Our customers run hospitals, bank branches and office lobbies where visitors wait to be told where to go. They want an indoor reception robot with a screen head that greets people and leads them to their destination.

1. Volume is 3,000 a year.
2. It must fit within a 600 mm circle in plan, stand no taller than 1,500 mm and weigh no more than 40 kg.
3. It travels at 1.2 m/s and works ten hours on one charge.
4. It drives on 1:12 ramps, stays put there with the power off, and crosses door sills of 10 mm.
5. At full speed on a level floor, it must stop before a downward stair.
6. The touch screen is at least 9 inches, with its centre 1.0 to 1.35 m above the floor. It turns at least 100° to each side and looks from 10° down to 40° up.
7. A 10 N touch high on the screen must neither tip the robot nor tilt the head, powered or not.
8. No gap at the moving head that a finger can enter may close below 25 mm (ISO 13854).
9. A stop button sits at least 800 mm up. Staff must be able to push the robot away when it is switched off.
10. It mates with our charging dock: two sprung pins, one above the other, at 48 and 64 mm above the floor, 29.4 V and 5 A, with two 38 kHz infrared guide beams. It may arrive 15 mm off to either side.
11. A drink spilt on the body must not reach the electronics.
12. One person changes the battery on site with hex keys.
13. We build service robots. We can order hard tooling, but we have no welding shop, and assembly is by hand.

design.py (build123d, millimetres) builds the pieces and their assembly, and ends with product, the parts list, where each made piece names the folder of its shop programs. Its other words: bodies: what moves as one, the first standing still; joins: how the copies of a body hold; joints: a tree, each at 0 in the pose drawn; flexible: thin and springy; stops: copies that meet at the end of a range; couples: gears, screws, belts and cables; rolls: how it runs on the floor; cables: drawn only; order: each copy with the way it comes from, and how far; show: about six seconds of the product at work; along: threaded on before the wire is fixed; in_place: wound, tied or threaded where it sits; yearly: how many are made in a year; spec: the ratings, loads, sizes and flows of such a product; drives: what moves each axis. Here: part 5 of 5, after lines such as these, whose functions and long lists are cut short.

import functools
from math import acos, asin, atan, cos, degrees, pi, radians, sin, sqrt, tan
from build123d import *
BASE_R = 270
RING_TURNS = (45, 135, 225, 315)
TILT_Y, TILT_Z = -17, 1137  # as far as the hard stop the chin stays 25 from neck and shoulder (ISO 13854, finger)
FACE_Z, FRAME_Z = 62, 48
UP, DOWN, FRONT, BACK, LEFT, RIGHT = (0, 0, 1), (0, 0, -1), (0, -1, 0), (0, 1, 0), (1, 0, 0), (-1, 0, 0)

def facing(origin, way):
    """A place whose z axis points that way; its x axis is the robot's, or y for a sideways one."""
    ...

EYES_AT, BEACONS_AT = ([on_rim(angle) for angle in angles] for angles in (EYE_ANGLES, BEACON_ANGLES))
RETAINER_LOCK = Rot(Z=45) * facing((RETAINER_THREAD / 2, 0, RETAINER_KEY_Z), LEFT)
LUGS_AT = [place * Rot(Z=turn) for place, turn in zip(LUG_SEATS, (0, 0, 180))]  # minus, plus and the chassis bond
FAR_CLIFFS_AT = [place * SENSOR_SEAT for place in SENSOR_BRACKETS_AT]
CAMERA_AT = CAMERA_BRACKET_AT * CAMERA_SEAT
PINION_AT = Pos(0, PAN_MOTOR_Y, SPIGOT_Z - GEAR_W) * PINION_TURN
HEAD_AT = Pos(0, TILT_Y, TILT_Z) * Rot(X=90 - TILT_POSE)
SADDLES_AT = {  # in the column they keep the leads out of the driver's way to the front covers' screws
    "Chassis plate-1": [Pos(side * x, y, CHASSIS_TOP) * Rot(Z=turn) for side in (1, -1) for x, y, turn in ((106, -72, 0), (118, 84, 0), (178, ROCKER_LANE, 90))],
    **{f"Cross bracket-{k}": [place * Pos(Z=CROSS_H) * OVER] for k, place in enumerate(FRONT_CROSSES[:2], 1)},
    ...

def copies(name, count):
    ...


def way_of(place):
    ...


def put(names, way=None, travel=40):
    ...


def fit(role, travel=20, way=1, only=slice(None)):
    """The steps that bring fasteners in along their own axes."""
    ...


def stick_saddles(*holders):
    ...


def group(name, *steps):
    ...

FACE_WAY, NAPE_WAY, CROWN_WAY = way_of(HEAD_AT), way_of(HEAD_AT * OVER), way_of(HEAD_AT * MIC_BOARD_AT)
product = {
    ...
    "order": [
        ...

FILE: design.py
        group("rim", put("Base rim-1"), *fit("inserts"), put("Light strip-1", DOWN)),
        put("@rim", DOWN, 110),
        *[put(segment, DOWN) for segment in copies("Light ring", len(RING_TURNS))],
        *fit("rim"),
        *[put(copy, way_of(place)) for name, places in (("Foot sensor", EYES_AT), ("Dock receiver", BEACONS_AT)) for copy, place in zip(copies(name, len(places)), places)],
        *fit("rim nuts", 16),
        group("dock panel", put("Dock panel-1"), put(copies("Dock contact", 2), BACK), *fit("contacts"), put(copies("Contact sleeve", 4), FRONT), put(copies("Contact washer", 4), FRONT),
              put(copies("Ring lug", len(LUGS_AT)), FRONT), put(copies("Wave washer", 4), FRONT), *fit("contact nuts"), put("Charge socket-1", BACK), put("Socket nut-1", FRONT), put("Power switch-1", BACK)),
        put("@dock panel", BACK),
        *fit("dock panel"),
        put("Slot floor-1", UP, 800),
        *fit("slot floor", 35),
        put("Slot roof-1", UP, 800),
        *fit("slot roof", 35),
        put(copies("Antenna", 3), UP),
        *[step for k, place in enumerate(FAR_CLIFFS_AT, 1) for step in (
            group(f"far cliff sensor {k}", put(f"Sensor bracket-{k}"), put(f"Far cliff sensor-{k}", way_of(place)), *fit("far cliff sensors", only=slice(2 * k - 2, 2 * k))),
            put(f"@far cliff sensor {k}", UP))],
        *fit("sensor brackets"),
        *[put(panel, way, 80) for panel, way in (("Side skirt-1", LEFT), ("Side skirt-2", RIGHT), ("Skirt panel-1", FRONT))],
        *fit("skirts", 90),
        put(copies("Cross bracket", 3), FRONT),
        *[step for k, level in ((4, "lower"), (5, "upper")) for step in (group(f"{level} rear bracket", put(f"Cross bracket-{k}"), *fit(f"{level} rear nuts", 60)), put(f"@{level} rear bracket", BACK))],
        *fit("cross brackets"),
        *stick_saddles(*[holder for holder in SADDLES_AT if holder.startswith("Cross")]),
        group("tray", put("Column tray-1"), *fit("tray standoffs", way=-1), *fit("tray nuts"), put("Tray grommet-1", FRONT), put(copies("Speaker box", 2), BACK), *fit("speaker boxes", 70), put(copies("Speaker", 2), BACK), *fit("speakers"),
              put(["Navigation computer-1", "Amplifier-1", "Neck board-1"], FRONT), *fit("tray boards")),
        put("@tray", BACK, 70),
        *fit("column tray"),
        put(["Button plug-1", "Sensor plug-1"], BACK),
        group("depth camera", put("Camera bracket-1"), put("Depth camera-1", way_of(CAMERA_AT)), *fit("depth camera", 12)),
        group("pan base", put("Pan housing-1"), put(["Pan bearing inner ring-1", "Pan bearing outer ring-1"], UP), put(["Outer spacer-1", "Inner spacer-1"], UP), put(["Pan bearing inner ring-2", "Pan bearing outer ring-2"], UP),
              *fit("pan dowels"), put("Neck plate-1", UP), *fit("pan housing"), put(copies("Stop sleeve", 2), UP), *fit("pan stops"), put(copies("Hex spacer", 2), DOWN), put(["Pan motor-1", "Pan motor shaft-1"], DOWN), *fit("pan motor"),
              put("Pan pinion-1", UP), put("Pinion set screw-1", way_of(PINION_AT * facing((0, 0, 0), LEFT)), 15), put("@depth camera", DOWN), *fit("camera bracket")),
        put("@pan base", UP, 80),
        put(copies("Cap bracket", 2), UP),
        *fit("neck plate"),
        group("worm", put("Worm-1"), put("Lower worm bush-1", DOWN), put("Upper worm bush-1", UP)),
        group("tilt shaft", put("Tilt shaft-1"), {"put": ["Tolerance ring-1"], "in_place": "opened"}, put("Worm wheel-1", LEFT, 60), put(copies("E-clip", 2), NAPE_WAY), put("Tilt magnet-1", RIGHT),
              put(["Tilt bearing inner ring-1", "Tilt bearing outer ring-1"], LEFT)),
        group("tilt drive", put(["Tilt motor-1", "Tilt motor shaft-1"]), put("Motor plate-1", UP), *fit("tilt motor"), put("@worm", UP), put("Worm set screw-1", LEFT, 15), put("@tilt shaft", FRONT)),
        group("sleeve", put("Neck sleeve-1"), put("Pan gear-1", DOWN, 70), *fit("pan gear")),
        group("neck", put("Right neck half-1"), put(["Tilt bearing inner ring-2", "Tilt bearing outer ring-2"], LEFT), put("Encoder board-2", LEFT), *fit("tilt encoder", 30), put("@tilt drive", LEFT, 60), put("Neck grommet-1", LEFT),
              *fit("knuckle dowels"), put("Left neck half-1", LEFT, 60), *fit("knuckle", 45), *fit("worm side", 45), put("Neck cover-1", DOWN, 110), put("@sleeve", DOWN), *fit("stem")),
        put("@neck", UP, 80),
        put("Retainer-1", DOWN, 25),
        put("Retainer set screw-1", way_of(RETAINER_LOCK), 15),
        put("Pan magnet-1", DOWN, 15),
        put("Encoder board-1", DOWN, 15),
        *fit("pan encoder", 12),
        {"put": ["Shoulder cap-1"], "path": [[0, 0, 45], [0, TILT_Y, 0], [0, 0, 150]]},
        *fit("shoulder cap"),
        group("front shell", put("Front shell-1"), put("Range sensor-1", FRONT), put("Panel nut M16-1", BACK)),
        put("@front shell", FRONT, 120),
        group("chest panel", put("Chest panel-1"), put("Chest window-1", FRONT), put("Button halo-1", FRONT), put("Chest button-1", FRONT), put("Panel nut M16-3", BACK)),
        put("@chest panel", FRONT, 100),
        *fit("front covers"),
        put("Flank-1", LEFT, 80),
        put("Flank-2", RIGHT, 80),
        group("rear shell", put("Rear shell-1"), put(["Lower vent baffle-1", "Upper vent baffle-1", *copies("Grille cloth", 2)], FRONT), put(["Range sensor-2", "Stop button-1", "Release button-1"], BACK), put([f"Panel nut M16-{k}" for k in (2, 4, 5)], FRONT)),
        put("@rear shell", BACK, 120),  # its two plugs are joined before it is pushed home
        *fit("rear shell", 45),
        group("microphones", put("Microphone bracket-1"), *fit("microphone standoffs", way=-1), put("Microphone board-1", CROWN_WAY), *fit("microphone board"), put("Microphone gasket-1", CROWN_WAY)),
        group("screen", put("Face glass-1"), put("Display-1", NAPE_WAY)),
        group("head", put("Head frame-1"), put("Camera bar-1", FACE_WAY), *fit("camera bar"), put("Head computer-1", NAPE_WAY), *fit("head computer"), put("@microphones", NAPE_WAY), *fit("microphone bracket"),
              *stick_saddles("Head frame-1"), put(copies("Tilt arm", 2), NAPE_WAY), *fit("head frame"), put("Glass tape-1", FACE_WAY), put("@screen", FACE_WAY)),
        put("@head", FACE_WAY, 60),
        *fit("shaft ends"),
        group("nape", put("Head shell-1"), put("Head baffle-1", FACE_WAY)),
        put("@nape", NAPE_WAY, 100),
        *fit("head shell", 100),
        group("battery", put("Battery tray-1"), *fit("strap studs", way=-1), put("Battery pad-1", UP), put("Battery-1", UP), put("Battery strap-1", UP, 100), *fit("strap nuts")),
        put("@battery", BACK, 380),
        *fit("battery tray"),
        put("Battery hatch-1", BACK, 80),
        *fit("hatch", 60),
    ],
    "show": [
        {"light": True, "seconds": 0.5},
        {"move": {"roll": 600}, "seconds": 1.5},
        {"move": {"pan": 70, "tilt": -25}, "seconds": 1},
        {"move": {"pan": -60, "tilt": 20}, "seconds": 1.6},
        {"move": {"pan": 0, "tilt": 0}, "seconds": 0.8},
        {"move": {"roll": 1200}, "seconds": 1.5},
    ],
    "spec": {
        "size": [2 * BASE_R, 2 * BASE_R, 1350],
        "grams": 35000,
        "volts": 25.2,
        "watts": 70,
        "run_hours": 10,
        "loads": [{"on": "Face glass-1", "newtons": 10, "way": list(NAPE_WAY), "at": list((HEAD_AT * Pos(0, 150, FACE_Z)).position)}],
    },
}
